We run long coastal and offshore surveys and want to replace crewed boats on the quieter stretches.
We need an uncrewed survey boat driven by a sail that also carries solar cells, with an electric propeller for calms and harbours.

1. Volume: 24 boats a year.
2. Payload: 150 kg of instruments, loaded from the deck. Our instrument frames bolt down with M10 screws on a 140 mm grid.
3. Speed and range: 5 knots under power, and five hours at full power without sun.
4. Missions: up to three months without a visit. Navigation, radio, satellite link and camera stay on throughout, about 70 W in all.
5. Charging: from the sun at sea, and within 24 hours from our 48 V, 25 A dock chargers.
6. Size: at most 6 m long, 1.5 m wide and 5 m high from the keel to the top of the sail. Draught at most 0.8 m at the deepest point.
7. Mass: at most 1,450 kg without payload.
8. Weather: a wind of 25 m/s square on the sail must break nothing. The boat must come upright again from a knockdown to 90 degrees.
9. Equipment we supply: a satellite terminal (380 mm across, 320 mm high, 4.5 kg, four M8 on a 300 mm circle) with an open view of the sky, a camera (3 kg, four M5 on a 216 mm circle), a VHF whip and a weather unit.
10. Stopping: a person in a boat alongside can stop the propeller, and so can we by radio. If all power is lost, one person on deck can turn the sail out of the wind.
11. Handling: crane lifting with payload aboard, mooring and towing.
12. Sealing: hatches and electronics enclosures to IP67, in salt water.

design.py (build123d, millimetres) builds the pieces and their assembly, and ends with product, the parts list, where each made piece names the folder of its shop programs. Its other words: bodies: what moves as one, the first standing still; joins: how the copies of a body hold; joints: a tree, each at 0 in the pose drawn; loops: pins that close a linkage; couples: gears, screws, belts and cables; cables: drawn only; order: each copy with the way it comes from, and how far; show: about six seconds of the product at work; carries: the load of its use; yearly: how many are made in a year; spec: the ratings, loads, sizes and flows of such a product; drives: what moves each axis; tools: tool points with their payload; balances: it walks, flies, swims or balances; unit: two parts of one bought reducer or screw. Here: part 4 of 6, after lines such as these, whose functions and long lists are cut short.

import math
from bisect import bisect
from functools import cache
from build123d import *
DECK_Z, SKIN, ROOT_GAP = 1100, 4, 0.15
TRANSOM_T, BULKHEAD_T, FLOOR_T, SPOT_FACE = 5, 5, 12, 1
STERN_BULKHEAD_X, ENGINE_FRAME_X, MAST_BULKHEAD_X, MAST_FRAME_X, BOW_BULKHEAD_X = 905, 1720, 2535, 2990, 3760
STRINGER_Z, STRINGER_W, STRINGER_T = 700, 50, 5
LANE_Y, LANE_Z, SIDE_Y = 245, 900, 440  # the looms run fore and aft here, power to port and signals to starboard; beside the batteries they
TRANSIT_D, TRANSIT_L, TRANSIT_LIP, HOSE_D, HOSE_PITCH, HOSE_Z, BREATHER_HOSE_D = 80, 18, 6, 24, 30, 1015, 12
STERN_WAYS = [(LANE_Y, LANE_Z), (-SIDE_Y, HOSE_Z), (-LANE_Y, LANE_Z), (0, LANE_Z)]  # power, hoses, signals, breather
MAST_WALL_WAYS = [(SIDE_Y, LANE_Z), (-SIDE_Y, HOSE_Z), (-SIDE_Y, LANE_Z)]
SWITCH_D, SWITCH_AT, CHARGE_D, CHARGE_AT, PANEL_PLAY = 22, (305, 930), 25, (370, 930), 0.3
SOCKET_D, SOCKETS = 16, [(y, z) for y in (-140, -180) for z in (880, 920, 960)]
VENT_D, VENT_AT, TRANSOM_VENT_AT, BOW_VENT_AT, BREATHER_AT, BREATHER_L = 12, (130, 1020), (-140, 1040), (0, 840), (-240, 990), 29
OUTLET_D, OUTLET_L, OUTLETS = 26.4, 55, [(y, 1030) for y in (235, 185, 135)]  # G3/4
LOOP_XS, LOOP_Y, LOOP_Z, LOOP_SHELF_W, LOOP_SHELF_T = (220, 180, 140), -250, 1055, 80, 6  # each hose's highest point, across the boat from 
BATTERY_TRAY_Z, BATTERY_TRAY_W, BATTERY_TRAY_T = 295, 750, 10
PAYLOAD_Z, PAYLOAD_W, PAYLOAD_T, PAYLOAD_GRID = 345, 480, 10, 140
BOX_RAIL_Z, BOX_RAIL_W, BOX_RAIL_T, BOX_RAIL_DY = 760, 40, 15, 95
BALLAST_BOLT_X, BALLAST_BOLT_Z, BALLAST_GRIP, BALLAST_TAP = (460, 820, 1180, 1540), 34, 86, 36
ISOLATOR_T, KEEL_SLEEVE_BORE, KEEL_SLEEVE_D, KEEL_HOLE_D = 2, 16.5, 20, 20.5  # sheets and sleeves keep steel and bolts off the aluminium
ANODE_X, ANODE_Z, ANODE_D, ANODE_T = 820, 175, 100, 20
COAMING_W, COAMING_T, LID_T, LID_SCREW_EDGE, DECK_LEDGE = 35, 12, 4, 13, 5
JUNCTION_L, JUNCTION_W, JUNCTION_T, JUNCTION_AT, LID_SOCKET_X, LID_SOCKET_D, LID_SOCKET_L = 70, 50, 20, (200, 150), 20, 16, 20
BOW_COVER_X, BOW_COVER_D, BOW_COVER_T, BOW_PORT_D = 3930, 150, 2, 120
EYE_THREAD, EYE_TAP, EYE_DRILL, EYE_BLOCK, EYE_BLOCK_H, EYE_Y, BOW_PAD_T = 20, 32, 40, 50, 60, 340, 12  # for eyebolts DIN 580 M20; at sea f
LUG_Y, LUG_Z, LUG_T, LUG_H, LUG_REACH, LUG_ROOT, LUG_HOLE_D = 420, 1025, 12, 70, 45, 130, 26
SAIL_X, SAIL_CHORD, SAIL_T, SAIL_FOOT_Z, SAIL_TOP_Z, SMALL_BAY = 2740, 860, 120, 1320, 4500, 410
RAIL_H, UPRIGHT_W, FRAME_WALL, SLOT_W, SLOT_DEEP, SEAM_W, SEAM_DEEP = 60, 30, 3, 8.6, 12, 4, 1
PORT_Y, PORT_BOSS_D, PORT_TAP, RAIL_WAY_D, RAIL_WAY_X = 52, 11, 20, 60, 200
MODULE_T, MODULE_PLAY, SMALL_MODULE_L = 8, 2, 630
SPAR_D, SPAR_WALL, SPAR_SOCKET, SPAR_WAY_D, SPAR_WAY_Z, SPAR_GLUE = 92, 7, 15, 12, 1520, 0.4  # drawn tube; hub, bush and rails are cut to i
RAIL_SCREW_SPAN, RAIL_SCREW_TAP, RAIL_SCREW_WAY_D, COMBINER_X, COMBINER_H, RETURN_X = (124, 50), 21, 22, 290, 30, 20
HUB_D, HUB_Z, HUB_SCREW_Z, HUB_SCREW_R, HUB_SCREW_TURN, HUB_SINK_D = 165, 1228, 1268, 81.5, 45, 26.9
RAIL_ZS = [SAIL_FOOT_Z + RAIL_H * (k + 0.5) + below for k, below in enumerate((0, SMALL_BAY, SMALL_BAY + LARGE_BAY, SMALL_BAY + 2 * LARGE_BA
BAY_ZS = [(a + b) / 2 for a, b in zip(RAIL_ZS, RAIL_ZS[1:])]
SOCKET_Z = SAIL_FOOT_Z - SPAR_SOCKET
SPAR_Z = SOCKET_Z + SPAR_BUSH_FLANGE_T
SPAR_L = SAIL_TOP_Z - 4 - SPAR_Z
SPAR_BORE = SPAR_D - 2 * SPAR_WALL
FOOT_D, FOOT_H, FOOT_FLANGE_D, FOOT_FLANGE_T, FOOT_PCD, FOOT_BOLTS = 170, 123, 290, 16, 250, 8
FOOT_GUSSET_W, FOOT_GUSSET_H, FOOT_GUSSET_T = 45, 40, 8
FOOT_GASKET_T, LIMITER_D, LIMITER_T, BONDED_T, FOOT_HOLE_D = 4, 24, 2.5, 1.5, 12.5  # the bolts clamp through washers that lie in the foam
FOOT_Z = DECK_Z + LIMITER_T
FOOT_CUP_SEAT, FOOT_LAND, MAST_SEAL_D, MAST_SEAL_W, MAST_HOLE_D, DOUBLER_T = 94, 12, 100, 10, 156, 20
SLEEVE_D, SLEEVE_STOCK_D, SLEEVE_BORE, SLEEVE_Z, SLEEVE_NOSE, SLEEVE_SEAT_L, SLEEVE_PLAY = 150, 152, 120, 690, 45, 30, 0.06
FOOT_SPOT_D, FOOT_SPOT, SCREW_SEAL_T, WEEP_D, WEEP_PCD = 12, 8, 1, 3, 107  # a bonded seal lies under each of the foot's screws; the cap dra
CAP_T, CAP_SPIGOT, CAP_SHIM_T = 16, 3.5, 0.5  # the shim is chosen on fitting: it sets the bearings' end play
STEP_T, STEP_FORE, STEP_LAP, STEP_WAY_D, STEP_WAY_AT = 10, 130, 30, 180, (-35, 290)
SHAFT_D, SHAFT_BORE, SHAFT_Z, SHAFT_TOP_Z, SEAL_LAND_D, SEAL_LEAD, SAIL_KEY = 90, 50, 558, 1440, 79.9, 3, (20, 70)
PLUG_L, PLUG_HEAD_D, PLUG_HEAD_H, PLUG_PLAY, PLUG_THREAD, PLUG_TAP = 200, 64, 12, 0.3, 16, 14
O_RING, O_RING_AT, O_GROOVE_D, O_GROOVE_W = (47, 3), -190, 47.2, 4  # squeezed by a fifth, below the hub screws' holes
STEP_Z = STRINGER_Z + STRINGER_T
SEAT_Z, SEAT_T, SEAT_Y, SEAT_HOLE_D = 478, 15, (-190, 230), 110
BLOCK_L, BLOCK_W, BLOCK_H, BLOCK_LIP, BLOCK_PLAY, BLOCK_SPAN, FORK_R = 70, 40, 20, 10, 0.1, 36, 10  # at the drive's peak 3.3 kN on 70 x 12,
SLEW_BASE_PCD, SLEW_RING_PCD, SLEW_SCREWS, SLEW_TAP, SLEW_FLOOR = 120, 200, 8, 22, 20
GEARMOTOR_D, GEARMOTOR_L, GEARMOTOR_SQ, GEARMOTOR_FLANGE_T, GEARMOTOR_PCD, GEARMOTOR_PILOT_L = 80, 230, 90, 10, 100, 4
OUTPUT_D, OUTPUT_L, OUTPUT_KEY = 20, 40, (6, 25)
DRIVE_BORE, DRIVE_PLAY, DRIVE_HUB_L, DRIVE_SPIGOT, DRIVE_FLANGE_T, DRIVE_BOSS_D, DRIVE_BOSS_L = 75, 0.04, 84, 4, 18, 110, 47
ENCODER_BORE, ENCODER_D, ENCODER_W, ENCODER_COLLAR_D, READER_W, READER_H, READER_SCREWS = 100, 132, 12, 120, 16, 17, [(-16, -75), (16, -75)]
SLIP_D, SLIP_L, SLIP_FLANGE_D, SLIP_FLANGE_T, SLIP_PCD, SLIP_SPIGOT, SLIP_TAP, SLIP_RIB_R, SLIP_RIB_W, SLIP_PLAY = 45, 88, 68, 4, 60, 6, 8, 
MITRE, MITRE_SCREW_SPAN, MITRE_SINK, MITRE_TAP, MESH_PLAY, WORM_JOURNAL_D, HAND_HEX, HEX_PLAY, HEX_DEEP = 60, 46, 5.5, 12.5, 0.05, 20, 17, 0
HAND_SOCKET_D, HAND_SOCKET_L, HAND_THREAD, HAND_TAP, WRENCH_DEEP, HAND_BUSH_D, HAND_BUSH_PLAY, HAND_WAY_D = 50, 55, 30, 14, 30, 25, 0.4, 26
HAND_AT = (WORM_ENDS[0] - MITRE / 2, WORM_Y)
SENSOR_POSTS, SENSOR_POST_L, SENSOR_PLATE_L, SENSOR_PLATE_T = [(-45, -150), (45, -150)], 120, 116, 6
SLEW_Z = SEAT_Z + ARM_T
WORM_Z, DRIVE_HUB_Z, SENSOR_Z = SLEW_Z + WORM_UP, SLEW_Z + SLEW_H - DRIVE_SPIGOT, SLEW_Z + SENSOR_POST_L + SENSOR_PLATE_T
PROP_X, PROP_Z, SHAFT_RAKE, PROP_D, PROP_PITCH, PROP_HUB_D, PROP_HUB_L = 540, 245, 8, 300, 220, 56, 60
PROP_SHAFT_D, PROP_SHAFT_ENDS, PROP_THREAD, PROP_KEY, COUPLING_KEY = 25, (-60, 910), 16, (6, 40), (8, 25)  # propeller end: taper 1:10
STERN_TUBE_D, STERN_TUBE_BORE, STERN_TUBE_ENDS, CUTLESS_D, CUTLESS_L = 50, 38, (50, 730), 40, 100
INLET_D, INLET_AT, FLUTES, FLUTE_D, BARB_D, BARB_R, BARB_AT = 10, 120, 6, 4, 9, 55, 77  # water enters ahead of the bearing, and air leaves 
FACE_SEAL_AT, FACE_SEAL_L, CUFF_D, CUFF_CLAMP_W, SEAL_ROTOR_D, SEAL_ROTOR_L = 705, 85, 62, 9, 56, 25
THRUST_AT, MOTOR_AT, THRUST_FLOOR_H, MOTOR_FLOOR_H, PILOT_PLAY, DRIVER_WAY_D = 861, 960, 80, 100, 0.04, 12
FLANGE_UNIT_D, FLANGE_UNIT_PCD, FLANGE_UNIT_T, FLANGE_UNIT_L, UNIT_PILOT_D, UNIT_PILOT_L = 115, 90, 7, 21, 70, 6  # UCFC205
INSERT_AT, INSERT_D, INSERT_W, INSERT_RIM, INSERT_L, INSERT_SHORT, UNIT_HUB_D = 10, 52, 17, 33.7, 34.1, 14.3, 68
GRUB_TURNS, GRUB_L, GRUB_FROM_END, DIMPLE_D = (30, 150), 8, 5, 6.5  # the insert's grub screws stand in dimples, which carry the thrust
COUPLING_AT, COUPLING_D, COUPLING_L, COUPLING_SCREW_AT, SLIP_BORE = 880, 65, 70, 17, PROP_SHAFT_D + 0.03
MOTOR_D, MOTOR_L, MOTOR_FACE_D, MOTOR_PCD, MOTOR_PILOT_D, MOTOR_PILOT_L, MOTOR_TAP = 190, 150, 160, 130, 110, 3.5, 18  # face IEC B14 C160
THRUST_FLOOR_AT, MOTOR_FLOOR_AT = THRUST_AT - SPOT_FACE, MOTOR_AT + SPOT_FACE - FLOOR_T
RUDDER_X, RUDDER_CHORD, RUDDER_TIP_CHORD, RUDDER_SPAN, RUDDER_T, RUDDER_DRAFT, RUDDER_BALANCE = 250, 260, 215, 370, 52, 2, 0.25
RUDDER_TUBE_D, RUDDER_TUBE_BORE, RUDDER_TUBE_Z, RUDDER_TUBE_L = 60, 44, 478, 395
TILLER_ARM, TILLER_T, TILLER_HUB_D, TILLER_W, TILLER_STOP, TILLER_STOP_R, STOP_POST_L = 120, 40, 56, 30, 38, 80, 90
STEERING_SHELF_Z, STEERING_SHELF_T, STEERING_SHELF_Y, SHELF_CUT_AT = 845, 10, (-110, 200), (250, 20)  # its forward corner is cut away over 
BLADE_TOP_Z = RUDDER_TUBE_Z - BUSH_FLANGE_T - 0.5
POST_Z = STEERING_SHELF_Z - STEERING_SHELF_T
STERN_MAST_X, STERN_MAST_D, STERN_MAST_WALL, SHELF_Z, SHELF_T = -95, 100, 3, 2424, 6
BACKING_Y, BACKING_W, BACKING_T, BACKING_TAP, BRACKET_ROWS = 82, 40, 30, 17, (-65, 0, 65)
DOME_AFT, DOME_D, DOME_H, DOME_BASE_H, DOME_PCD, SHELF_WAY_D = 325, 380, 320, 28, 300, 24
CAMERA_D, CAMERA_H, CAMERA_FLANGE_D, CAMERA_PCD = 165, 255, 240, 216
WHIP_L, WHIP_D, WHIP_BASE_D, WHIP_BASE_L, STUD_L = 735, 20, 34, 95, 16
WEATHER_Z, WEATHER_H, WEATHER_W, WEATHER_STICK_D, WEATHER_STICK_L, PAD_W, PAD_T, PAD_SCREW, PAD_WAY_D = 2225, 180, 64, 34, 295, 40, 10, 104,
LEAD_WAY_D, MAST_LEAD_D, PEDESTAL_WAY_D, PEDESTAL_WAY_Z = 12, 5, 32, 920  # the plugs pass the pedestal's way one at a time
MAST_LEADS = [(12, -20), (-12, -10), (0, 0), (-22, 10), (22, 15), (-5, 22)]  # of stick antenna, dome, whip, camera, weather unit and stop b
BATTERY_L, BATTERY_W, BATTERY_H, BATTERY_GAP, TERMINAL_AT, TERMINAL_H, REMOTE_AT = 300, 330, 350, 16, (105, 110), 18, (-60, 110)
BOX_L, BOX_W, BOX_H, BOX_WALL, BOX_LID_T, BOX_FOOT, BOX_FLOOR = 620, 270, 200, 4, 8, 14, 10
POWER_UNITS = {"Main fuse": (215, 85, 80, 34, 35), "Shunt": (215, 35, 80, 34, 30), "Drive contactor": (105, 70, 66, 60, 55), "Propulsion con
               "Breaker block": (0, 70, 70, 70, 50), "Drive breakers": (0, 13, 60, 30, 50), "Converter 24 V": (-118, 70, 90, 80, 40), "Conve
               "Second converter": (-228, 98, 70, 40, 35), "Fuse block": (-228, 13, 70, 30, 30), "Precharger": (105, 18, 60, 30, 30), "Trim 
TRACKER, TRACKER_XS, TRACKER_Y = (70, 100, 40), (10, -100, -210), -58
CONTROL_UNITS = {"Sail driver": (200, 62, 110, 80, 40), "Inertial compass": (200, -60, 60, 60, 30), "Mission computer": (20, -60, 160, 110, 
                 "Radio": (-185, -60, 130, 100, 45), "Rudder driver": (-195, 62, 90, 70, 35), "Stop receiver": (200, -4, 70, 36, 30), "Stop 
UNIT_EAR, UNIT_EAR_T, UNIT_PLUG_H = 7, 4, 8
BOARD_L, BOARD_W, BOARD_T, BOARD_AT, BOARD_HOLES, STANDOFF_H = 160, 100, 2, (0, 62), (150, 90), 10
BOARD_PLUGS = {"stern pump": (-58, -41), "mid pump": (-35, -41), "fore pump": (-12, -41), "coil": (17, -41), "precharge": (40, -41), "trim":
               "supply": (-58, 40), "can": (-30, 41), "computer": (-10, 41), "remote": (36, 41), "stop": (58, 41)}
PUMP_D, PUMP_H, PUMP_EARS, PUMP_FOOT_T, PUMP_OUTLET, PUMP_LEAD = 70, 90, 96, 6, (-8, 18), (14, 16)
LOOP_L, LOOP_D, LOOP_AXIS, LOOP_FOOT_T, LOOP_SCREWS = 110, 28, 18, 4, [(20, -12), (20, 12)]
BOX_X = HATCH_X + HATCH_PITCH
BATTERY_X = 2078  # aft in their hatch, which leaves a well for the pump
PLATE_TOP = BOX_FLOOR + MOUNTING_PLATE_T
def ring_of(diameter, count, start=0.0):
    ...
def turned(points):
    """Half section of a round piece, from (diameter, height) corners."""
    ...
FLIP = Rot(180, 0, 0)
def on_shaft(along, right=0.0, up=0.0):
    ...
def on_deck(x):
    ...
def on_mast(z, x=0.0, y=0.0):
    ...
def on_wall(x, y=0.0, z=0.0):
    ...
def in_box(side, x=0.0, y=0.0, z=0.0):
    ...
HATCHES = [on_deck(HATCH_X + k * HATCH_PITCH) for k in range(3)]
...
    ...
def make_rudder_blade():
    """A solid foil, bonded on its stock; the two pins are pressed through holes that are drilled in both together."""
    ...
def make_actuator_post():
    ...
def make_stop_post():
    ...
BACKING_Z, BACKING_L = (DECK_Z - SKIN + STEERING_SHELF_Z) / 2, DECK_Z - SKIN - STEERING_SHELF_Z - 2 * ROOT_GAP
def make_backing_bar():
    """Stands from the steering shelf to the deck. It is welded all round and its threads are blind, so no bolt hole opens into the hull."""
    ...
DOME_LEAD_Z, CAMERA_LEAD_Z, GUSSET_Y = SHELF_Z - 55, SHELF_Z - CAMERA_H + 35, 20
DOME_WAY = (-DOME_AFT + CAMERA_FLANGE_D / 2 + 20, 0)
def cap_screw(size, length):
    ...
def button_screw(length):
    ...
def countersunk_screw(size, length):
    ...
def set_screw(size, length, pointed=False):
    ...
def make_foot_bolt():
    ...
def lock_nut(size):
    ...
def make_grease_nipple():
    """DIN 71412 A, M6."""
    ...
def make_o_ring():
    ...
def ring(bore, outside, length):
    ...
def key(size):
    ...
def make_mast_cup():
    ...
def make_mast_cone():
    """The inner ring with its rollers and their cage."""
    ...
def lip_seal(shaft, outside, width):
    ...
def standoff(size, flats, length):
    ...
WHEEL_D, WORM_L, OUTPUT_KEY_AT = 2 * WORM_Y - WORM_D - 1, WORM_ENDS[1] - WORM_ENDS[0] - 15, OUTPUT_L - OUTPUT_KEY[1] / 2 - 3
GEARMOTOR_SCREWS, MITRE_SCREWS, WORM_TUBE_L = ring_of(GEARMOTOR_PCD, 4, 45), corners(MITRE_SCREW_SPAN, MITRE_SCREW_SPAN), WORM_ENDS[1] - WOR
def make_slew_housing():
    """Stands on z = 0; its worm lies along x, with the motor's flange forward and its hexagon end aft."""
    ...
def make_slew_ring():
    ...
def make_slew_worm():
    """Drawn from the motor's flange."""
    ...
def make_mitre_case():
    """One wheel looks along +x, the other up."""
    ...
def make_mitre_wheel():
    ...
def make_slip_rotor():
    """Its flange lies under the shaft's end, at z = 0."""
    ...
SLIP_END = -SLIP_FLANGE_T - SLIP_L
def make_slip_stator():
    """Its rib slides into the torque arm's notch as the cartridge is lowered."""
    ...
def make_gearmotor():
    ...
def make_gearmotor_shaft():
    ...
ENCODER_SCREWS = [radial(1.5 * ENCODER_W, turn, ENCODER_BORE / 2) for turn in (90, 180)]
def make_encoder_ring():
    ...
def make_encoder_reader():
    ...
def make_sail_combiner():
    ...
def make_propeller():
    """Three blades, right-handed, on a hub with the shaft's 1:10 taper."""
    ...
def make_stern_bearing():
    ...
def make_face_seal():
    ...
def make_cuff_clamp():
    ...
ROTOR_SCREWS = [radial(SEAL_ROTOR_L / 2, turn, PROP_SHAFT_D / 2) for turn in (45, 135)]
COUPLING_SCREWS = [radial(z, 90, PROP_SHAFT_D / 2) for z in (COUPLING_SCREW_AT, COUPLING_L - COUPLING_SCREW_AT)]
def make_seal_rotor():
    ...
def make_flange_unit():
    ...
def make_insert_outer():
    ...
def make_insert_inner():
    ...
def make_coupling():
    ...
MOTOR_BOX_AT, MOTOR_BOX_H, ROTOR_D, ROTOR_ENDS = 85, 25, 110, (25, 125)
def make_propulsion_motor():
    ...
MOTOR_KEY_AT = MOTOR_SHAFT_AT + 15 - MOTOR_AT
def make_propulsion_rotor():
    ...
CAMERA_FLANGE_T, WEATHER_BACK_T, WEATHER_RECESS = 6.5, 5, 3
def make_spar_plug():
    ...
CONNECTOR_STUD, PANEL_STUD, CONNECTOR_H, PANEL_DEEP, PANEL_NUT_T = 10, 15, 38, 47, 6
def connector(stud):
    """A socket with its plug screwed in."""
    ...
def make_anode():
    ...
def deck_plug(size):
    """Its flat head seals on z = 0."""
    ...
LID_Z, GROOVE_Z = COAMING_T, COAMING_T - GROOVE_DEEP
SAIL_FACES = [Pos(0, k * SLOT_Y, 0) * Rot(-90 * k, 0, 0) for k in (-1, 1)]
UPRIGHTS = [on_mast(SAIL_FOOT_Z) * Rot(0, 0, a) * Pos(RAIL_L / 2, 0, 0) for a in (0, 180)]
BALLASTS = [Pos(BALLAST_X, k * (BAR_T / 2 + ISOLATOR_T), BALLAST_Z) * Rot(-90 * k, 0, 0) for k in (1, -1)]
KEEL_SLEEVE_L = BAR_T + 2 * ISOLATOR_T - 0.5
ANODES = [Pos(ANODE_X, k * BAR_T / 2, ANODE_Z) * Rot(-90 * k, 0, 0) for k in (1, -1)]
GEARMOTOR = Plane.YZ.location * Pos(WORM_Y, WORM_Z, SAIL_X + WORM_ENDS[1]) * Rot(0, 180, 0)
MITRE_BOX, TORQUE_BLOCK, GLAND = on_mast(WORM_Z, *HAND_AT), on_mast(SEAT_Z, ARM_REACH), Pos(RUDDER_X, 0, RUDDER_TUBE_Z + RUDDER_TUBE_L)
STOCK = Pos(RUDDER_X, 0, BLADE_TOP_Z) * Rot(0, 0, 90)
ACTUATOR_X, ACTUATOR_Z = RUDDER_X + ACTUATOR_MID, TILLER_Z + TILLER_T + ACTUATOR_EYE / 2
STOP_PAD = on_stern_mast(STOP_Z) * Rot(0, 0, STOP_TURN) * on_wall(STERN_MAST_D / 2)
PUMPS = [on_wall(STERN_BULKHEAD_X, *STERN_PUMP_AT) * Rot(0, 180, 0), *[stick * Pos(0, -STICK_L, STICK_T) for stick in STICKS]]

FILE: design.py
LOOPS = [Pos(x, LOOP_Y, LOOP_Z - LOOP_AXIS) for x in LOOP_XS]
BATTERIES = [Pos(BATTERY_X + x, y, BATTERY_TRAY_Z) for x, y in BATTERY_SPOTS]
STRAP_Z = BATTERY_TRAY_Z + BATTERY_H
BOARD = in_box(-1, *BOARD_AT, PLATE_TOP + STANDOFF_H)
STERN_TRANSITS, MAST_TRANSITS = ([on_wall(x, *way) for way in ways] for x, ways in ((STERN_BULKHEAD_X, STERN_WAYS), (MAST_BULKHEAD_X, MAST_WALL_WAYS)))
BOX_TRANSITS = [on_wall(BOX_X + end * BOX_L / 2, side * LANE_Y, LANE_Z) * Rot(90 + 90 * end, 0, 0) for side in (1, -1) for end in (-1, 1)]
VENTS = [on_wall(x, *at) * FLIP for x, at in ((-TRANSOM_T, TRANSOM_VENT_AT), (STERN_BULKHEAD_X, VENT_AT), (MAST_BULKHEAD_X, VENT_AT), (BOW_BULKHEAD_X, BOW_VENT_AT))]
RING_SCREW_Z, CAP_Z, RAIL_FLOOR_Z = DRIVE_HUB_Z + DRIVE_FLANGE_TOP, SLEEVE_Z - CAP_SHIM_T, RAIL_ZS[0] - RAIL_WEB + FRAME_WALL
FOOT_SPOTS = on_mast(FOOT_Z + FOOT_H - FOOT_SPOT)
MAST_SEAL_ZS = [FOOT_Z + FOOT_SEAL_Z, FOOT_Z + FOOT_SEAL_Z + MAST_SEAL_W, CAP_Z + CAP_SEAL_SEAT - MAST_SEAL_W]
CONNECTOR_Z = SHAFT_TOP_Z + PLUG_HEAD_H
ENCODER, COMBINER = on_mast(DRIVE_HUB_Z + DRIVE_BOSS_L), on_mast(RAIL_ZS[0] + RAIL_WEB, COMBINER_X)


def copies(piece, places):
    return [place * piece for place in places]


def at_spots(place, spots, z=0.0, turn=Location()):
    return [place * Pos(x, y, z) * turn for x, y in spots]


# ================================================================ Looms
def cable(diameter, colour, points, sail_points=0):
    """A cable through these corners, each rounded to more than three diameters. The first sail_points corners turn with the sail."""
    points = [Vector(p) for p in points]
    ways = [(b - a).normalized() for a, b in zip(points, points[1:])]
    marks = [(0, points[0], ways[0])]
    for k, (corner, before, after) in enumerate(zip(points[1:], ways, ways[1:]), 1):
        back = (3.3 * diameter + 2) * math.tan(math.radians(before.get_angle(after)) / 2)
        marks += [(k, corner - before * back, before), (k, corner + after * back, after)] if back > 0.5 else [(k, corner, after)]
    marks.append((len(ways), points[-1], ways[-1]))
    return {"d": diameter, "finish": colour + " plastic", "through": [["sail" if k < sail_points else "hull", [round(v, 1) for v in p], [round(v, 3) for v in way]] for k, p, way in marks]}


def raised(point, z):
    return Vector(point.X, point.Y, z)


def arch(a, b, z):
    return [a, raised(a, z), raised(b, z), b]


def plug(name, along=0):
    """A plug on top of a unit in one of the boxes; a number names a solar tracker."""
    side = -1 if name in CONTROL_UNITS else 1
    x, y, _, _, height = {**POWER_UNITS, **CONTROL_UNITS}.get(name) or (TRACKER_XS[name], TRACKER_Y, *TRACKER)
    return in_box(side, x + along, y, PLATE_TOP + height + UNIT_PLUG_H).position


def board_plug(name, along=0):
    x, y = BOARD_PLUGS[name]
    return (BOARD * Pos(x + along, y, BOARD_T)).position


WAYS = [(0, 0), *ring_of(30, 6), *ring_of(58, 12)]  # where a lead may pass a transit


def lane(side, way, x):
    return Vector(x, side * LANE_Y + WAYS[way][0], LANE_Z + WAYS[way][1])


def side_lane(side, way, x):
    return lane(side, way, x) + Vector(0, side * (SIDE_Y - LANE_Y), 0)


def leaving(point, side, way, end):
    """From a plug up to the height of a way in the box's transit, and into line with it."""
    mouth = lane(side, way, BOX_X + end * (BOX_L / 2 - 42))
    return [point, raised(point, mouth.Z), mouth]


def box_to_box(power_plug, control_plug, way):
    turn = BOX_X - BOX_L / 2 - 45 + 0.7 * WAYS[way][0]
    return [*leaving(power_plug, 1, way, -1), lane(1, way, turn), lane(-1, way, turn), *leaving(control_plug, -1, way, -1)[::-1]]


def terminal(battery, pole, shift=0):
    return (BATTERIES[battery] * Pos(pole * TERMINAL_AT[0] + shift, TERMINAL_AT[1], BATTERY_H + TERMINAL_H)).position


def battery_main(pole, way, unit):
    start = terminal(1, pole, -8)
    return [start, raised(start, LANE_Z + WAYS[way][1]), lane(1, way, ENGINE_FRAME_X - 10), *leaving(plug(unit, -10), 1, way, 1)[::-1]]


def remote_port(battery, shift):
    return (BATTERIES[battery] * Pos(REMOTE_AT[0] + shift, REMOTE_AT[1], BATTERY_H + UNIT_PLUG_H)).position


def lid_lead(hatch, end, lane_y=LANE_Y):
    """From a socket under a lid to the power lane; the bight lets the lid be lifted and unplugged."""
    start = (hatch * Pos(JUNCTION_AT[0] + end * LID_SOCKET_X, JUNCTION_AT[1], LID_Z + LID_T - JUNCTION_T - LID_SOCKET_L)).position
    x, y, z = start.X, start.Y, start.Z - 66
    return [start, Vector(x, y, z), Vector(x, -y, z), Vector(x + end * 50, -y, z), Vector(x + end * 50, lane_y, z)]


def sail_junction(bay, side, up):
    return Vector(SAIL_X + RAIL_WAY_X, side * (SLOT_Y - JUNCTION_T / 2), BAY_ZS[bay] + up * JUNCTION_W / 2)


def sail_jumper(bay, side):
    a, b = sail_junction(bay + 1, side, -1), sail_junction(bay, side, 1)
    inward = Vector(0, -side * 24, 0)
    return [a, a - Vector(0, 0, 40), a + inward - Vector(0, 0, 110), b + inward + Vector(0, 0, 110), b + Vector(0, 0, 40), b]


def sail_return(side):
    """From the top module down through the rails' ways to the combiner."""
    start, end = sail_junction(2, side, 1), COMBINER_TOP + Vector(RETURN_X, side * 14, 0)
    down = Vector(start.X + RETURN_X, side * 4, start.Z + 60)
    return [start, raised(start, down.Z), down, raised(down, SPAR_WAY_Z + 30), raised(end, SPAR_WAY_Z + 30), end]


def into_mast(k, z):
    return STERN_MAST_X + MAST_LEADS[k][0], 0, z


def down_the_mast(k, start, control_plug):
    """Down the stern mast and out of the pedestal's side to a plug on the transom; a second lead runs from its socket to the control box."""
    (x, y), (socket_y, socket_z), (way_x, way_z) = MAST_LEADS[k], SOCKETS[k], ring_of(PEDESTAL_WAY_D / 2, len(SOCKETS))[k]
    way_x, way_z = STERN_MAST_X + way_x, PEDESTAL_WAY_Z + way_z
    outside = [*start, (STERN_MAST_X + x, y, PEDESTAL_WAY_Z + 150), (way_x, y, way_z), (way_x, -90, way_z), (way_x, socket_y, socket_z), (-TRANSOM_T - CONNECTOR_H, socket_y, socket_z)]
    inside = [(PANEL_STUD - TRANSOM_T, socket_y, socket_z), (80, socket_y, socket_z), lane(-1, k, 300), *leaving(control_plug, -1, k, -1)[::-1]]
    return [cable(MAST_LEAD_D, "black", run) for run in (outside, inside)]


def from_transom(spot, way, rise=0):
    y, z = spot
    return [(PANEL_DEEP - TRANSOM_T, y, z + rise), (130, y, z + rise), lane(1, way, 400)]


def on_pump(pump, spot, *rises):
    return [(PUMPS[pump] * Pos(spot[0], PUMP_H / 2 + rise, spot[1])).position for rise in rises]


def hoses(pump, rise, run):
    """From a pump up to the starboard deck edge and aft to its anti-siphon valve; from there across the boat to its skin fitting."""
    x, side, (y, z) = LOOP_XS[pump], HOSE_YS[pump], OUTLETS[pump]
    inlet = [*on_pump(pump, PUMP_OUTLET, 20, rise), *run, (600, side, HOSE_Z), (450, side, LOOP_Z), (x, side, LOOP_Z), (x, LOOP_Y - LOOP_L / 2, LOOP_Z)]
    outlet = [(x, LOOP_Y + LOOP_L / 2, LOOP_Z), (x, -100, LOOP_Z), (x, 0, z), (x, y, z), (OUTLET_L - TRANSOM_T, y, z)]
    return [cable(HOSE_D, "white", points) for points in (inlet, outlet)]


def motor_lead(diameter, colour, along, way, spot):
    turn, end = lane(1, way, BOX_FRONT_X + 0.7 * WAYS[way][1]), on_shaft(MOTOR_AT + MOTOR_BOX_AT + spot[0], spot[1], MOTOR_D / 2 + MOTOR_BOX_H).position
    return cable(diameter, colour, [*leaving(plug("Propulsion controller", along), 1, way, 1), turn, raised(turn, 640), raised(end, 640), end])


def past_batteries(side, way, box_plug):
    """Aft along the side lane, inboard through the engine frame's window, and into a box."""
    stagger = -0.6 * side * WAYS[way][0]
    return [side_lane(side, way, ENGINE_FRAME_X + 50 + stagger), lane(side, way, BOX_X + BOX_L / 2 + 42 + stagger), *leaving(box_plug, side, way, 1)[::-1]]


def up_to_side(side, way, x, z):
    """Upright in the mast bay, from the height z, and out to the side lane."""
    return [raised(lane(side, way, x), z) + Vector(0, side * 45, 0), lane(side, way, x) + Vector(0, side * 45, 0), side_lane(side, way, x - 50)]


def up_to_lane(way, x, z):
    """Upright, from the height z to the signal lane."""
    return [raised(lane(-1, way, x), z), lane(-1, way, x)]


HOSE_YS = [-SIDE_Y + k * HOSE_PITCH for k in (1.5, 0.5, -0.5)]
JUMP_Z, HIGH_JUMP_Z, UNDER_DECK_Z, BOX_FRONT_X = BOX_RAIL_Z + 125, BOX_RAIL_Z + 180, DECK_Z - 90, BOX_X + BOX_L / 2 + 62
GEARMOTOR_PLUG = (GEARMOTOR * Pos(0, GEARMOTOR_D / 2 + 10, 30 - GEARMOTOR_L)).position
READER_PLUG = Vector(SAIL_X - 22, READER_SCREWS[0][1], SENSOR_Z + READER_H / 2)
ACTUATOR_PLUG = Vector(ACTUATOR_X - 42, TILLER_ARM + 46, ACTUATOR_Z + 23)
COMBINER_TOP = (COMBINER * Pos(0, 0, COMBINER_H)).position
STICK_X = STERN_MAST_X + STERN_MAST_D / 2 + PAD_T + WEATHER_W / 2
SEAL_BARB = [on_shaft(FACE_SEAL_AT + BARB_AT, 0, BARB_R + rise).position for rise in (0, 100)]
# A bight in the spar lets the sail be lifted off its shaft and unplugged
SAIL_LEAD = [COMBINER_TOP, raised(COMBINER_TOP, SPAR_WAY_Z),
             *[(SAIL_X + x, 0, SPAR_WAY_Z + z) for x, z in ((90, 0), (14, 0), (14, 180), (-30, 180), (-30, 80), (0, 10))], (SAIL_X, 0, CONNECTOR_Z + CONNECTOR_H)]

# Supply rails; the minus of each floats free of the hull
#   48 V battery bus, 4 x 120 Ah, each with its own breaker; main fuse 125 A, shunt in the minus lead; 25 mm2 leads.
#     It is charged through the breaker block: from a shore charger at the transom's socket (25 A for 19 hours, by 2 x 4 mm2 on the 32 A breaker), and by three trackers: sail 0.44 kW, foredeck 0.06 kW, aft deck 0.35 kW.
#     Each face of the sail is a string of its own, 61 V 7.2 A; the combiner joins the two through blocking diodes. The lead leaves the shaft through a slip ring, so no angle winds it up.
#     The three aft modules are one string, 45 V 7.7 A. The modules' leads are single cores, and a return lead from the far end closes each string.
#   Key switch, three poles, each to the remote inputs of one group, which are off while it is open: the four batteries, the three trackers, the two 12 V converters.
#     With the key off nothing feeds the bus in any sun, and no coil has a supply even from the shore charger, so both contactors stand open.
#   48 V drive bus, behind the drive contactor (150 A): propulsion controller (100 A peak) to the propulsion motor by three single cores of 16 mm2 and a Hall lead.
#     The precharger bridges the contactor with 33 ohm (1.5 A) until the controller reports 90 per cent of the battery's voltage; only then does the board close it.
#   48 V trim bus, behind the trim contactor (30 A) and two 16 A breakers: the sail driver (14 A peak) to the gearmotor by 3 x 2.5 mm2 with Hall leads,
#     and the 24 V 10 A converter: rudder driver (8 A peak) to the actuator by 2 x 1.5 mm2 with its feedback leads. Both start softly.
#   12 V, live after a stop: two 20 A converters on breakers of their own join through the fuse block's diodes, and either carries all. Its 15 A fuse guards the lead of 2.5 mm2 to the
#     autopilot board's Mega-Fit plug (23 A), which draws 8.6 A, or 13 with one pump stalled. There each branch has its own fuse: three pumps (2.5 A on 5 A each), stop loop (2 A),
#     stop timer with the trim coil (1 A), stop receiver (1 A) and controller (1 A). Its 10 A fuse feeds the computer, and from its fused ports radio, compass, dome, camera and weather unit (70 W in all).
#   The sail's encoder goes to the sail driver and the ram's feedback to the rudder driver, so each holds its own angle. One CAN line joins computer, board, the three drivers and the shunt.
#     The computer reads compass, camera, dome and weather unit; the whip and the stick antenna feed the radio, and through its splitter the stop receiver.
#   Each pump runs by its own level switch straight from its fuse; the board only listens to its running line, through a divider and a clamp.
#   Stop: the button on the stern mast, or a blown loop fuse, opens the drive contactor and the precharger at once and starts the stop timer. The timer tells the computer, which feathers
#     the sail (11 s at most) and centres the rudder; after 15 s it opens the trim contactor whatever the software does, and every drive is cut. Worm and actuator lock themselves, so there is no brake.
#     The stop receiver's contact and a watchdog, which drops 0.3 s after the last pulse of the board's controller, cut the propeller alone, without any software.
#     Feathering, steering and pumping need nothing from that controller, and a second watchdog resets it after 1.6 s.
#     The board reads the drive contactor's auxiliary contact; if that shows it welded, the controller is held at zero and the shore is told.
#     The last fifth of the batteries' charge is kept for sail, rudder and pumps. With no power at all, the sail is feathered by the hand drive.
#   Heat: each plate lies flat in paste on its box's 10 mm floor, and the floor on rails that are welded to the hull. The motor's fan blows its 0.3 kW against the plating, which the sea cools.
cables = [
    *[cable(10, colour, arch(terminal(a, pole, 8), terminal(b, pole, -8 if b != 1 else 8), STRAP_Z + rise)) for pole, colour, rise in ((1, "red", 65), (-1, "black", 90)) for a, b in ((0, 2), (2, 3), (3, 1))],
    cable(10, "red", battery_main(1, 7, "Main fuse")),
    cable(10, "black", battery_main(-1, 9, "Shunt")),
    cable(10, "red", arch(plug("Main fuse", -30), plug("Drive contactor", -5), JUMP_Z)),
    cable(10, "red", arch(plug("Drive contactor", 15), plug("Propulsion controller", -60), JUMP_Z)),
    cable(10, "black", arch(plug("Shunt", -30), plug("Propulsion controller", -35), JUMP_Z)),
    cable(6, "red", arch(plug("Main fuse", 20), plug("Breaker block", 26), HIGH_JUMP_Z)),
    cable(6, "black", arch(plug("Shunt", 20), plug("Breaker block", 17), HIGH_JUMP_Z)),
    *[cable(6, "grey", arch(plug("Breaker block", 8 - 8 * k), plug(k, 20), JUMP_Z)) for k in range(3)],
    cable(6, "grey", arch(plug("Breaker block", -16), plug("Converter 12 V", 26), HIGH_JUMP_Z)),
    cable(6, "grey", arch(plug("Breaker block", -23), plug("Second converter", 26), HIGH_JUMP_Z + 10)),
    *[cable(6, "grey", arch(plug(name, 12), plug("Fuse block", along), JUMP_Z - 25)) for name, along in (("Converter 12 V", 29), ("Second converter", 20))],
    cable(8, "grey", [*from_transom(CHARGE_AT, 13), *leaving(plug("Breaker block", -30), 1, 13, -1)[::-1]]),
    cable(4, "green", [*from_transom(SWITCH_AT, 7, 5), *arch(lane(1, 7, STERN_BULKHEAD_X + 40), remote_port(1, -5), UNDER_DECK_Z - 20)]),
    *[cable(4, "green", arch(remote_port(a, 5), remote_port(b, -5), STRAP_Z + 45)) for a, b in ((1, 3), (3, 2), (2, 0))],
    cable(4, "green", [*from_transom(SWITCH_AT, 4, -5), *leaving(plug(2, -28), 1, 4, -1)[::-1]]),
    *[cable(4, "green", arch(plug(k + 1, 29), plug(k, -28), JUMP_Z - 25)) for k in (0, 1)],
    cable(4, "green", [*from_transom(SWITCH_AT, 1), *leaving(plug("Converter 12 V", -14), 1, 1, -1)[::-1]]),
    cable(4, "green", arch(plug("Converter 12 V", -26), plug("Second converter", -26), JUMP_Z - 25)),
    cable(4, "red", arch(plug("Main fuse", 6), plug("Precharger", 20), JUMP_Z - 15)),
    cable(4, "red", arch(plug("Precharger", -20), plug("Drive contactor", -26), JUMP_Z)),
    cable(6, "red", arch(plug("Main fuse", 32), plug("Trim contactor", 15), HIGH_JUMP_Z + 10)),
    cable(6, "red", arch(plug("Trim contactor"), plug("Drive breakers", 20), HIGH_JUMP_Z - 20)),
    cable(6, "black", arch(plug("Shunt", 8), plug("Drive breakers", 8), HIGH_JUMP_Z - 10)),
    cable(6, "grey", arch(plug("Drive breakers", -20), plug("Converter 24 V", 30), HIGH_JUMP_Z)),
    cable(4, "green", arch(plug("Shunt", 32), plug("Propulsion controller", 40), HIGH_JUMP_Z)),
    *[motor_lead(8, "orange", 12 * k - 3, 5 + k, (-10, 20 * k)) for k in (-1, 0, 1)],
    motor_lead(5, "green", 55, 16, (15, 0)),
    cable(6, "grey", box_to_box(plug("Fuse block", 4), board_plug("supply"), 15)),
    cable(6, "grey", box_to_box(plug("Fuse block", -8), plug("Mission computer", -5), 16)),
    cable(6, "grey", box_to_box(plug("Converter 24 V", -20), plug("Rudder driver", 10), 17)),
    cable(6, "grey", box_to_box(plug("Drive breakers", -6), plug("Sail driver", -35), 9)),
    cable(5, "green", box_to_box(plug("Drive contactor", 6), board_plug("coil"), 10)),
    cable(4, "green", box_to_box(plug("Precharger"), board_plug("precharge"), 8)),
    cable(4, "green", box_to_box(plug("Trim contactor", -15), plug("Stop timer", -20), 18)),
    cable(4, "green", box_to_box(plug("Propulsion controller", 25), plug("Sail driver", 30), 11)),
    *[cable(4, "green", arch(a, b, JUMP_Z - 15)) for a, b in ((plug("Rudder driver", 22), plug("Sail driver", -15)), (board_plug("can"), plug("Rudder driver", 32)), (board_plug("computer"), plug("Mission computer", 10)),
                                                             (plug("Mission computer", 60), plug("Inertial compass")), (plug("Mission computer", -70), plug("Radio", 50)),
                                                             (plug("Mission computer", 45), plug("Sail driver", 45)), (board_plug("remote"), plug("Stop receiver", -20)), (plug("Radio", 35), plug("Stop receiver", 20)),
                                                             (board_plug("trim"), plug("Stop timer", 35)), (plug("Stop timer", 20), plug("Mission computer", -60)))],
    *[cable(5, "black", sail_jumper(bay, side), 9) for bay in (0, 1) for side in (-1, 1)],
    *[cable(5, "black", [sail_junction(0, side, -1), raised(sail_junction(0, side, -1), SPAR_WAY_Z - 20), *[COMBINER_TOP + Vector(0, side * 14, rise) for rise in (60, 0)]], 9) for side in (-1, 1)],
    *[cable(5, "black", sail_return(side), 9) for side in (-1, 1)],
    cable(6, "black", SAIL_LEAD, len(SAIL_LEAD)),
    cable(6, "black", [(SAIL_X, 0, CONNECTOR_Z - CONNECTOR_STUD), (SAIL_X, 0, SHAFT_Z + SLIP_SPIGOT)], 2),
    cable(6, "black", [(SAIL_X, 0, SHAFT_Z + SLIP_END), (SAIL_X, 0, 400), *up_to_side(1, 11, SAIL_X - 50, 400), *past_batteries(1, 11, plug(0, -10))]),
    cable(6, "black", [*lid_lead(FORE_HATCH, -1), lane(1, 13, MAST_FRAME_X + 120), lane(1, 13, MAST_FRAME_X - 60), side_lane(1, 13, SAIL_X), *past_batteries(1, 13, plug(1, -10))]),
    cable(6, "black", [*lid_lead(FORE_HATCH, 1), lane(1, 12, MAST_FRAME_X + 120), lane(1, 12, MAST_FRAME_X - 60), side_lane(1, 12, SAIL_X), *past_batteries(1, 12, plug(1, -19))]),
    cable(6, "black", [*lid_lead(HATCHES[0], 1), lane(1, 12, STERN_BULKHEAD_X - 60), *leaving(plug(2, -19), 1, 12, -1)[::-1]]),
    cable(6, "black", [*lid_lead(HATCHES[0], -1), lane(1, 0, STERN_BULKHEAD_X - 120), lane(1, 0, STERN_BULKHEAD_X + 62), raised(lane(1, 0, STERN_BULKHEAD_X + 62), UNDER_DECK_Z), *lid_lead(HATCHES[1], -1)[::-1]]),
    cable(6, "black", [*lid_lead(HATCHES[1], 1, SIDE_Y), *lid_lead(HATCHES[2], -1, SIDE_Y)[::-1]]),
    cable(6, "black", [*lid_lead(HATCHES[2], 1, SIDE_Y), side_lane(1, 0, BATTERY_X + 200), *past_batteries(1, 0, plug(2, -10))]),
    cable(8, "orange", [GEARMOTOR_PLUG, raised(GEARMOTOR_PLUG, 800), (MAST_FRAME_X - 90, GEARMOTOR_PLUG.Y, 800), lane(-1, 7, MAST_FRAME_X - 90), side_lane(-1, 7, SAIL_X), *past_batteries(-1, 7, plug("Sail driver", 5))]),
    cable(5, "green", [READER_PLUG, READER_PLUG - Vector(38, 0, 0), *up_to_side(-1, 9, READER_PLUG.X - 38, READER_PLUG.Z), *past_batteries(-1, 9, plug("Sail driver", 17))]),
    cable(6, "grey", [*on_pump(0, PUMP_LEAD, 0, 60), *up_to_lane(13, STERN_BULKHEAD_X - 60, 640), *leaving(board_plug("stern pump"), -1, 13, -1)[::-1]]),
    cable(6, "grey", [*on_pump(1, PUMP_LEAD, 0, 400), side_lane(-1, 16, MAST_BULKHEAD_X - 70), *past_batteries(-1, 16, board_plug("mid pump"))]),
    cable(6, "grey", [*on_pump(2, PUMP_LEAD, 0, 640), (MAST_FRAME_X + 190, -LANE_Y, LANE_Z + 40), lane(-1, 11, MAST_FRAME_X - 60), side_lane(-1, 11, SAIL_X + 40), *past_batteries(-1, 11, board_plug("fore pump"))]),
    # The outlets are to port and the loops to starboard, so at any heel one of the two stands high; pump and skin fitting each have a non-return valve
    *hoses(0, 440, [(STERN_BULKHEAD_X - 90, HOSE_YS[0], HOSE_Z)]),
    *hoses(1, 500, [(MAST_BULKHEAD_X - 70, HOSE_YS[1], HOSE_Z)]),
    *hoses(2, 330, [(MAST_FRAME_X + 150, -290, 760), (MAST_FRAME_X + 130, -290, 970), (MAST_FRAME_X - 60, -290, 970), (SAIL_X + 10, HOSE_YS[2], HOSE_Z)]),
    # The shaft seal's breather rises all the way to the transom, so the stern tube fills up to the seal's faces at every launch
    cable(BREATHER_HOSE_D, "white", [*SEAL_BARB, raised(SEAL_BARB[1], LANE_Z), (STERN_BULKHEAD_X - 55, 0, LANE_Z), (STERN_BULKHEAD_X - 160, 0, BREATHER_AT[1]), (500, *BREATHER_AT), (BREATHER_L, *BREATHER_AT)]),
    cable(7, "orange", [ACTUATOR_PLUG, raised(ACTUATOR_PLUG, LANE_Z + 140), (ACTUATOR_X + 30, -140, LANE_Z + 140), lane(-1, 7, STERN_BULKHEAD_X - 160), *leaving(plug("Rudder driver", -5), -1, 7, -1)[::-1]]),
    *down_the_mast(0, [(STICK_X, 0, WEATHER_Z + WEATHER_H / 2 - STUD_L), (STICK_X, 0, WEATHER_Z + 3), into_mast(0, WEATHER_Z + 3)], plug("Radio", -20)),
    *down_the_mast(1, [*[(STERN_MAST_X + DOME_WAY[0], 0, z) for z in (SHELF_Z + SHELF_T, DOME_LEAD_Z)], into_mast(1, DOME_LEAD_Z)], plug("Mission computer", -50)),
    *down_the_mast(2, [into_mast(2, SHELF_Z + SHELF_T)], plug("Radio", 20)),
    *down_the_mast(3, [(STERN_MAST_X - DOME_AFT + CAMERA_D / 2, 0, CAMERA_LEAD_Z), into_mast(3, CAMERA_LEAD_Z)], plug("Mission computer", -35)),
    *down_the_mast(4, [(STERN_MAST_X + STERN_MAST_D / 2 + PAD_T + WEATHER_RECESS, 0, WEATHER_Z - 3), into_mast(4, WEATHER_Z - 3)], plug("Mission computer", -20)),
    *down_the_mast(5, [(STOP_PAD * Pos(0, 0, z)).position for z in (PAD_T + WEATHER_RECESS, 20 - STERN_MAST_D / 2)], board_plug("stop")),
]


def transit(place, wall):
    """A rubber gland that snaps into its wall, pierced for just the leads that pass there, and slit to each hole so that they keep their plugs."""
    section = turned([(0, -TRANSIT_LIP), (TRANSIT_D + 2 * TRANSIT_LIP, -TRANSIT_LIP), (TRANSIT_D + 2 * TRANSIT_LIP, 0), (TRANSIT_D + 1, 0), (TRANSIT_D + 1, wall), (TRANSIT_D + 4, wall), (TRANSIT_D - 2, TRANSIT_L), (0, TRANSIT_L)])
    with BuildPart() as gland:
        revolve(section, Axis.Z)
        for lead in cables:
            run = [Plane(place).to_local_coords(Vector(spot)) for _, spot, _ in lead["through"]]
            for a, b in zip(run, run[1:]):
                if a.Z * b.Z < 0 and math.hypot(a.X, a.Y) < TRANSIT_D / 2:
                    with Locations((a.X, a.Y)):
                        Hole(lead["d"] / 2)
    return gland.part


if __name__ == "__main__":
    assembly = Compound(children=[
        CENTRE_PLANE * make_keel_bar(),  # Keel bar-1
        CENTRE_PLANE * make_skeg_plate(),  # Skeg plate-1
        CENTRE_PLANE * make_horn_plate(),  # Horn plate-1
        Location() * make_port_bottom(),  # Port bottom-1
        Location() * make_starboard_bottom(),  # Starboard bottom-1
        Location() * make_port_bilge(),  # Port bilge-1
        Location() * make_starboard_bilge(),  # Starboard bilge-1
        Location() * make_port_shell(),  # Port shell-1
        Location() * make_starboard_shell(),  # Starboard shell-1
        Location() * make_port_shoulder(),  # Port shoulder-1
        Location() * make_starboard_shoulder(),  # Starboard shoulder-1
        Location() * make_deck(),  # Deck-1
        on_wall(-TRANSOM_T) * make_transom(),  # Transom-1
        on_wall(STERN_BULKHEAD_X) * make_stern_bulkhead(),  # Stern bulkhead-1
        on_wall(ENGINE_FRAME_X) * make_engine_frame(),  # Engine frame-1
        on_wall(MAST_BULKHEAD_X) * make_mast_bulkhead(),  # Mast bulkhead-1
        on_wall(MAST_FRAME_X) * make_mast_frame(),  # Mast frame-1
        on_wall(BOW_BULKHEAD_X) * make_bow_bulkhead(),  # Bow bulkhead-1
        *copies(make_stringer(), [Pos(0, 0, STRINGER_Z), Pos(0, 0, STRINGER_Z + STRINGER_T) * FLIP]),  # Stringer
        on_shaft(THRUST_FLOOR_AT) * make_thrust_floor(),  # Thrust floor-1
        on_shaft(MOTOR_FLOOR_AT) * make_motor_floor(),  # Motor floor-1
        Pos(BATTERY_X, 0, BATTERY_TRAY_Z - BATTERY_TRAY_T) * make_battery_tray(),  # Battery tray-1
        Pos(BATTERY_X, 0, BATTERY_TRAY_Z) * make_battery_grid(),  # Battery grid-1
        Pos(between(MAST_FRAME_X, BOW_BULKHEAD_X)[0], 0, PAYLOAD_Z - PAYLOAD_T) * make_payload_tray(),  # Payload tray-1
        on_mast(SEAT_Z - SEAT_T) * make_drive_seat(),  # Drive seat-1
        on_mast(STEP_Z) * make_mast_step(),  # Mast step-1
        on_mast(DECK_Z - SKIN - DOUBLER_T) * make_deck_doubler(),  # Deck doubler-1
        Pos(RUDDER_X, 0, STEERING_SHELF_Z - STEERING_SHELF_T) * make_steering_shelf(),  # Steering shelf-1
        *copies(make_box_rail(), [in_box(side, 0, k * BOX_RAIL_DY, -BOX_RAIL_T / 2) for side in (1, -1) for k in (-1, 1)]),  # Box rail
        on_shaft(STERN_TUBE_ENDS[0]) * make_stern_tube(),  # Stern tube-1
        Pos(RUDDER_X, 0, RUDDER_TUBE_Z) * make_rudder_tube(),  # Rudder tube-1
        Pos(ACTUATOR_X, TILLER_ARM, POST_Z) * make_actuator_post(),  # Actuator post-1
        *copies(make_stop_post(), at_spots(Pos(RUDDER_X, 0, POST_Z), STOP_POSTS)),  # Stop post
        *copies(make_backing_bar(), [on_wall(BACKING_T / 2, k * BACKING_Y, BACKING_Z) for k in (-1, 1)]),  # Backing bar
        *copies(make_stern_lug(), [Pos(0, k * LUG_Y + LUG_T / 2, LUG_Z) * Rot(90, 0, 0) for k in (-1, 1)]),  # Stern lug
        *copies(make_eye_block(), at_spots(on_mast(DECK_Z - SKIN), EYE_SPOTS)),  # Eye block
        *copies(deck_plug(EYE_THREAD), [*at_spots(on_mast(DECK_Z), EYE_SPOTS), on_deck(BOW_COVER_X) * Pos(0, 0, BOW_COVER_T)]),  # Eye plug
        Pos(0, LOOP_Y, LOOP_Z - LOOP_AXIS - LOOP_SHELF_T) * make_loop_shelf(),  # Loop shelf-1
        *copies(make_stick_lug(), STICKS),  # Stick lug
        *copies(make_ballast_sheet(), [half * Pos(0, 0, -ISOLATOR_T) for half in BALLASTS]),  # Ballast sheet
        *copies(ring(KEEL_SLEEVE_BORE, KEEL_SLEEVE_D, KEEL_SLEEVE_L), at_spots(BALLASTS[0], KEEL_BOLTS, -KEEL_SLEEVE_L)),  # Keel sleeve
        *copies(make_ballast_half(), BALLASTS),  # Ballast half
        *copies(countersunk_screw(16, 140), [half * Pos(x, BALLAST_BOLT_Z, BALLAST_GRIP - 0.08) for half in BALLASTS for x in BALLAST_BOLT_X]),  # Keel bolt
        *copies(make_anode(), ANODES),  # Anode
        ANODES[0] * Pos(0, 0, ANODE_T) * cap_screw(16, 80),  # Anode bolt-1
        ANODES[1] * Pos(0, 0, ANODE_T) * lock_nut(16),  # Anode nut-1

        *copies(make_hatch_coaming(), HATCHES),  # Hatch coaming
        *copies(make_hatch_gasket(), [h * Pos(0, 0, GROOVE_Z) for h in HATCHES]),  # Hatch gasket
        *copies(make_hatch_lid(), [h * Pos(0, 0, LID_Z) for h in HATCHES]),  # Hatch lid
        *copies(make_deck_module(), [h * Pos(0, 0, LID_Z + LID_T) for h in HATCHES]),  # Deck module
        *copies(button_screw(12), [p for h in HATCHES for p in at_spots(h, hatch_screws(), LID_Z + LID_T)]),  # Hatch screw
        FORE_HATCH * make_fore_coaming(),  # Fore coaming-1
        FORE_HATCH * Pos(0, 0, GROOVE_Z) * make_fore_gasket(),  # Fore gasket-1
        FORE_HATCH * Pos(0, 0, LID_Z) * make_fore_lid(),  # Fore lid-1
        FORE_HATCH * Pos(0, 0, LID_Z + LID_T) * make_fore_module(),  # Fore module-1
        *copies(button_screw(12), at_spots(FORE_HATCH, hatch_screws(True), LID_Z + LID_T)),  # Fore hatch screw
        on_deck(BOW_COVER_X) * make_bow_cover(),  # Bow cover-1

        on_mast(SEAT_Z) * make_torque_arm(),  # Torque arm-1
        TORQUE_BLOCK * make_torque_block(),  # Torque block-1
        *copies(cap_screw(12, 55), at_spots(TORQUE_BLOCK, BLOCK_BOLTS, BLOCK_H)),  # Arm bolt
        *copies(ring(13, LIMITER_D, LIMITER_T), at_spots(TORQUE_BLOCK, BLOCK_BOLTS, -SEAT_T - LIMITER_T)),  # Arm washer
        *copies(lock_nut(12), at_spots(TORQUE_BLOCK, BLOCK_BOLTS, -SEAT_T - LIMITER_T, FLIP)),  # Arm nut
        *copies(countersunk_screw(10, 30), at_spots(on_mast(SEAT_Z), slew_screws(SLEW_BASE_PCD), 0, FLIP)),  # Arm screw
        on_mast(SLEW_Z) * make_slew_housing(),  # Slewing housing-1
        on_mast(SLEW_Z) * make_slew_ring(),  # Slewing ring-1
        GEARMOTOR * make_slew_worm(),  # Slewing worm-1
        GEARMOTOR * make_gearmotor(),  # Gearmotor-1
        GEARMOTOR * make_gearmotor_shaft(),  # Gearmotor shaft-1
        GEARMOTOR * key_place(OUTPUT_D, OUTPUT_KEY, OUTPUT_KEY_AT) * key(OUTPUT_KEY),  # Gearmotor key-1
        *copies(cap_screw(8, 20), at_spots(GEARMOTOR, GEARMOTOR_SCREWS, -GEARMOTOR_FLANGE_T, FLIP)),  # Gearmotor screw
        on_mast(DRIVE_HUB_Z) * make_drive_hub(),  # Drive hub-1
        *copies(countersunk_screw(10, 35), at_spots(on_mast(RING_SCREW_Z), slew_screws(SLEW_RING_PCD))),  # Ring screw
        ENCODER * make_encoder_ring(),  # Encoder ring-1
        *copies(set_screw(5, 10), [ENCODER * place * Pos(0, 0, 10 - DRIVE_PLAY / 2) for place in ENCODER_SCREWS]),  # Encoder screw
        *copies(standoff(6, 13, SENSOR_POST_L), at_spots(on_mast(SLEW_Z), SENSOR_POSTS)),  # Sensor post
        on_mast(SENSOR_Z - SENSOR_PLATE_T) * make_sensor_plate(),  # Sensor plate-1
        *copies(cap_screw(6, 16), at_spots(on_mast(SENSOR_Z), SENSOR_POSTS)),  # Sensor plate screw
        on_mast(SENSOR_Z) * make_encoder_reader(),  # Encoder reader-1
        *copies(cap_screw(4, 25), at_spots(on_mast(SENSOR_Z + READER_H), READER_SCREWS)),  # Reader screw
        MITRE_BOX * make_mitre_case(),  # Mitre case-1
        GEARMOTOR * Pos(0, 0, WORM_TUBE_L + MITRE / 2) * FLIP * make_mitre_wheel(),  # Mitre output-1
        MITRE_BOX * make_mitre_wheel(),  # Mitre input-1
        *copies(cap_screw(5, 65), at_spots(MITRE_BOX * Rot(0, -90, 0), MITRE_SCREWS, MITRE / 2 - MITRE_SINK)),  # Mitre screw

        on_mast(HAND_SHAFT_Z, *HAND_AT) * make_hand_shaft(),  # Hand shaft-1
        on_mast(DECK_Z - SKIN - HAND_SOCKET_L, *HAND_AT) * make_hand_bush(),  # Hand bush-1
        on_mast(DECK_Z - SKIN, *HAND_AT) * make_hand_socket(),  # Hand socket-1
        on_mast(DECK_Z, *HAND_AT) * deck_plug(HAND_THREAD),  # Hand plug-1

        on_mast(STEP_Z + STEP_T) * make_step_bush(),  # Step bush-1
        on_mast(SLEEVE_Z) * make_shaft_sleeve(),  # Shaft sleeve-1
        on_mast(CAP_Z) * make_cap_shim(),  # Cap shim-1
        on_mast(CAP_Z) * make_bearing_cap(),  # Bearing cap-1
        *copies(cap_screw(6, 30), at_spots(on_mast(CAP_Z - CAP_T), sleeve_screws(), 0, FLIP)),  # Cap screw
        on_mast(LOWER_CUP_Z) * make_mast_cup(),  # Lower cup-1
        on_mast(LOWER_CUP_Z) * make_mast_cone(),  # Lower cone-1
        on_mast(UPPER_CUP_Z) * FLIP * make_mast_cup(),  # Upper cup-1
        on_mast(UPPER_CUP_Z) * FLIP * make_mast_cone(),  # Upper cone-1
        on_mast(0) * make_sail_shaft(),  # Sail shaft-1
        on_mast(0) * key_place(DRIVE_BORE, SAIL_KEY, DRIVE_KEY_Z) * key(SAIL_KEY),  # Drive key-1
        on_mast(0) * key_place(SPAR_BORE, SAIL_KEY, HUB_KEY_Z) * key(SAIL_KEY),  # Hub key-1
        on_mast(SHAFT_TOP_Z) * make_shaft_plug(),  # Shaft plug-1
        on_mast(SHAFT_TOP_Z + O_RING_AT) * make_o_ring(),  # Plug ring-1
        on_mast(CONNECTOR_Z) * connector(CONNECTOR_STUD),  # Sail connector-1
        on_mast(SHAFT_Z) * make_slip_rotor(),  # Slip ring rotor-1
        on_mast(SHAFT_Z) * make_slip_stator(),  # Slip ring stator-1
        *copies(cap_screw(4, 10), at_spots(on_mast(SHAFT_Z - SLIP_FLANGE_T), SLIP_SCREWS, 0, FLIP)),  # Slip ring screw
        on_mast(DECK_Z) * make_foot_gasket(),  # Foot gasket-1
        *copies(ring(13, LIMITER_D, LIMITER_T), at_spots(on_mast(DECK_Z), foot_bolts())),  # Foot washer
        on_mast(FOOT_Z) * make_deck_foot(),  # Deck foot-1
        on_mast(FOOT_Z) * make_foot_flange(),  # Foot flange-1
        *copies(make_foot_gusset(), [on_mast(FOOT_Z + FOOT_FLANGE_T) * Rot(0, 0, a) * Pos(FOOT_D / 2, FOOT_GUSSET_T / 2) * Rot(90, 0, 0) for a in (0, 90, 180, 270)]),  # Foot gusset
        *copies(ring(8, 10, SCREW_SEAL_T), at_spots(FOOT_SPOTS, sleeve_screws())),  # Screw seal ring
        *copies(ring(6.7, 8, SCREW_SEAL_T + 0.3), at_spots(FOOT_SPOTS, sleeve_screws(), -0.15)),  # Screw seal lip
        *copies(cap_screw(6, 35), at_spots(FOOT_SPOTS, sleeve_screws(), SCREW_SEAL_T)),  # Foot screw
        on_mast(FOOT_Z) * NIPPLE * make_grease_nipple(),  # Grease nipple-1
        *copies(lip_seal(SEAL_LAND_D, MAST_SEAL_D, MAST_SEAL_W), [on_mast(z) for z in MAST_SEAL_ZS]),  # Mast seal
        *copies(ring(14.6, 18, BONDED_T), at_spots(on_mast(FOOT_Z + FOOT_FLANGE_T), foot_bolts())),  # Bonded ring
        *copies(ring(12.7, 14.6, BONDED_T + 0.44), at_spots(on_mast(FOOT_Z + FOOT_FLANGE_T), foot_bolts(), -0.22)),  # Bonded lip
        *copies(make_foot_bolt(), at_spots(on_mast(FOOT_Z + FOOT_FLANGE_T + BONDED_T), foot_bolts())),  # Foot bolt

        on_mast(HUB_Z) * make_mast_hub(),  # Mast hub-1
        *copies(countersunk_screw(12, 55), [on_mast(HUB_SCREW_Z) * place for place in HUB_SCREWS]),  # Hub screw
        on_mast(SOCKET_Z) * make_spar_bush(),  # Spar bush-1
        on_mast(SPAR_Z) * make_spar(),  # Spar-1
        on_mast(SPAR_Z + SPAR_L) * make_spar_plug(),  # Spar plug-1
        *copies(make_sail_rail(), [on_mast(z) for z in RAIL_ZS]),  # Sail rail
        *copies(ring(10.5, 20, SLOT_DEEP), at_spots(on_mast(SAIL_FOOT_Z), RAIL_SCREWS)),  # Rail spacer
        *copies(ring(10.5, 20, 2), at_spots(on_mast(RAIL_FLOOR_Z), RAIL_SCREWS)),  # Rail washer
        *copies(cap_screw(10, 35), at_spots(on_mast(RAIL_FLOOR_Z + 2), RAIL_SCREWS)),  # Rail screw
        COMBINER * make_sail_combiner(),  # Sail combiner-1
        *copies(make_sail_upright(), UPRIGHTS),  # Sail upright
        *copies(button_screw(45), [u * Pos(UPRIGHT_W, y, z) * Rot(0, 90, 0) for u in UPRIGHTS for y, z in CORNER_SCREWS]),  # Corner screw
        *copies(make_sail_module(), [on_mast(z) * face for z in BAY_ZS[1:] for face in SAIL_FACES]),  # Sail module
        *copies(make_infill_board(), [on_mast(BAY_ZS[0]) * face for face in SAIL_FACES]),  # Infill board
        *copies(make_small_module(), [on_mast(BAY_ZS[0]) * face * Pos(0, 0, MODULE_T) for face in SAIL_FACES]),  # Small module

        on_shaft(0) * make_propeller_shaft(),  # Propeller shaft-1
        on_shaft(0) * make_propeller(),  # Propeller-1
        on_shaft(0) * key_place(PROP_KEY_D, PROP_KEY, 0) * key(PROP_KEY),  # Propeller key-1
        on_shaft(-PROP_HUB_L / 2 - 3) * ring(17, 30, 3),  # Propeller washer-1
        on_shaft(-PROP_HUB_L / 2 - 3) * FLIP * lock_nut(16),  # Propeller nut-1
        on_shaft(STERN_TUBE_ENDS[0]) * make_stern_bearing(),  # Stern bearing-1
        on_shaft(FACE_SEAL_AT) * make_face_seal(),  # Face seal-1
        *copies(make_cuff_clamp(), [on_shaft(FACE_SEAL_AT + 2 + k * (CUFF_CLAMP_W + 3)) for k in (0, 1)]),  # Cuff clamp
        on_shaft(FACE_SEAL_AT + FACE_SEAL_L) * make_seal_rotor(),  # Seal rotor-1
        *copies(set_screw(6, 12), [on_shaft(FACE_SEAL_AT + FACE_SEAL_L) * place * Pos(0, 0, 12) for place in ROTOR_SCREWS]),  # Rotor screw
        on_shaft(THRUST_AT) * FLIP * make_flange_unit(),  # Thrust unit-1
        on_shaft(THRUST_AT - INSERT_AT) * make_insert_outer(),  # Thrust ring-1
        on_shaft(INSERT_FACE_AT) * FLIP * make_insert_inner(),  # Thrust insert-1
        *copies(set_screw(6, GRUB_L, pointed=True), [on_shaft(0) * place for place in GRUBS]),  # Insert screw
        *copies(cap_screw(10, 20), at_spots(on_shaft(THRUST_AT - FLANGE_UNIT_T), THRUST_BOLTS, 0, FLIP)),  # Thrust bolt
        on_shaft(COUPLING_AT) * make_coupling(),  # Coupling-1
        *copies(set_screw(8, 16), [on_shaft(COUPLING_AT) * place * Pos(0, 0, 16) for place in COUPLING_SCREWS]),  # Coupling screw
        *copies(key(COUPLING_KEY), [on_shaft(0) * key_place(PROP_SHAFT_D, COUPLING_KEY, u) for u in (COUPLING_KEY_AT, MOTOR_AT + MOTOR_KEY_AT)]),  # Coupling key
        on_shaft(MOTOR_AT) * make_propulsion_motor(),  # Propulsion motor-1
        on_shaft(MOTOR_AT) * make_propulsion_rotor(),  # Propulsion rotor-1
        *copies(cap_screw(8, 25), at_spots(on_shaft(MOTOR_FLOOR_AT), MOTOR_SCREWS, 0, FLIP)),  # Motor screw

        Pos(RUDDER_X, 0, BLADE_TOP_Z) * make_rudder_blade(),  # Rudder blade-1
        STOCK * make_rudder_stock(),  # Rudder stock-1
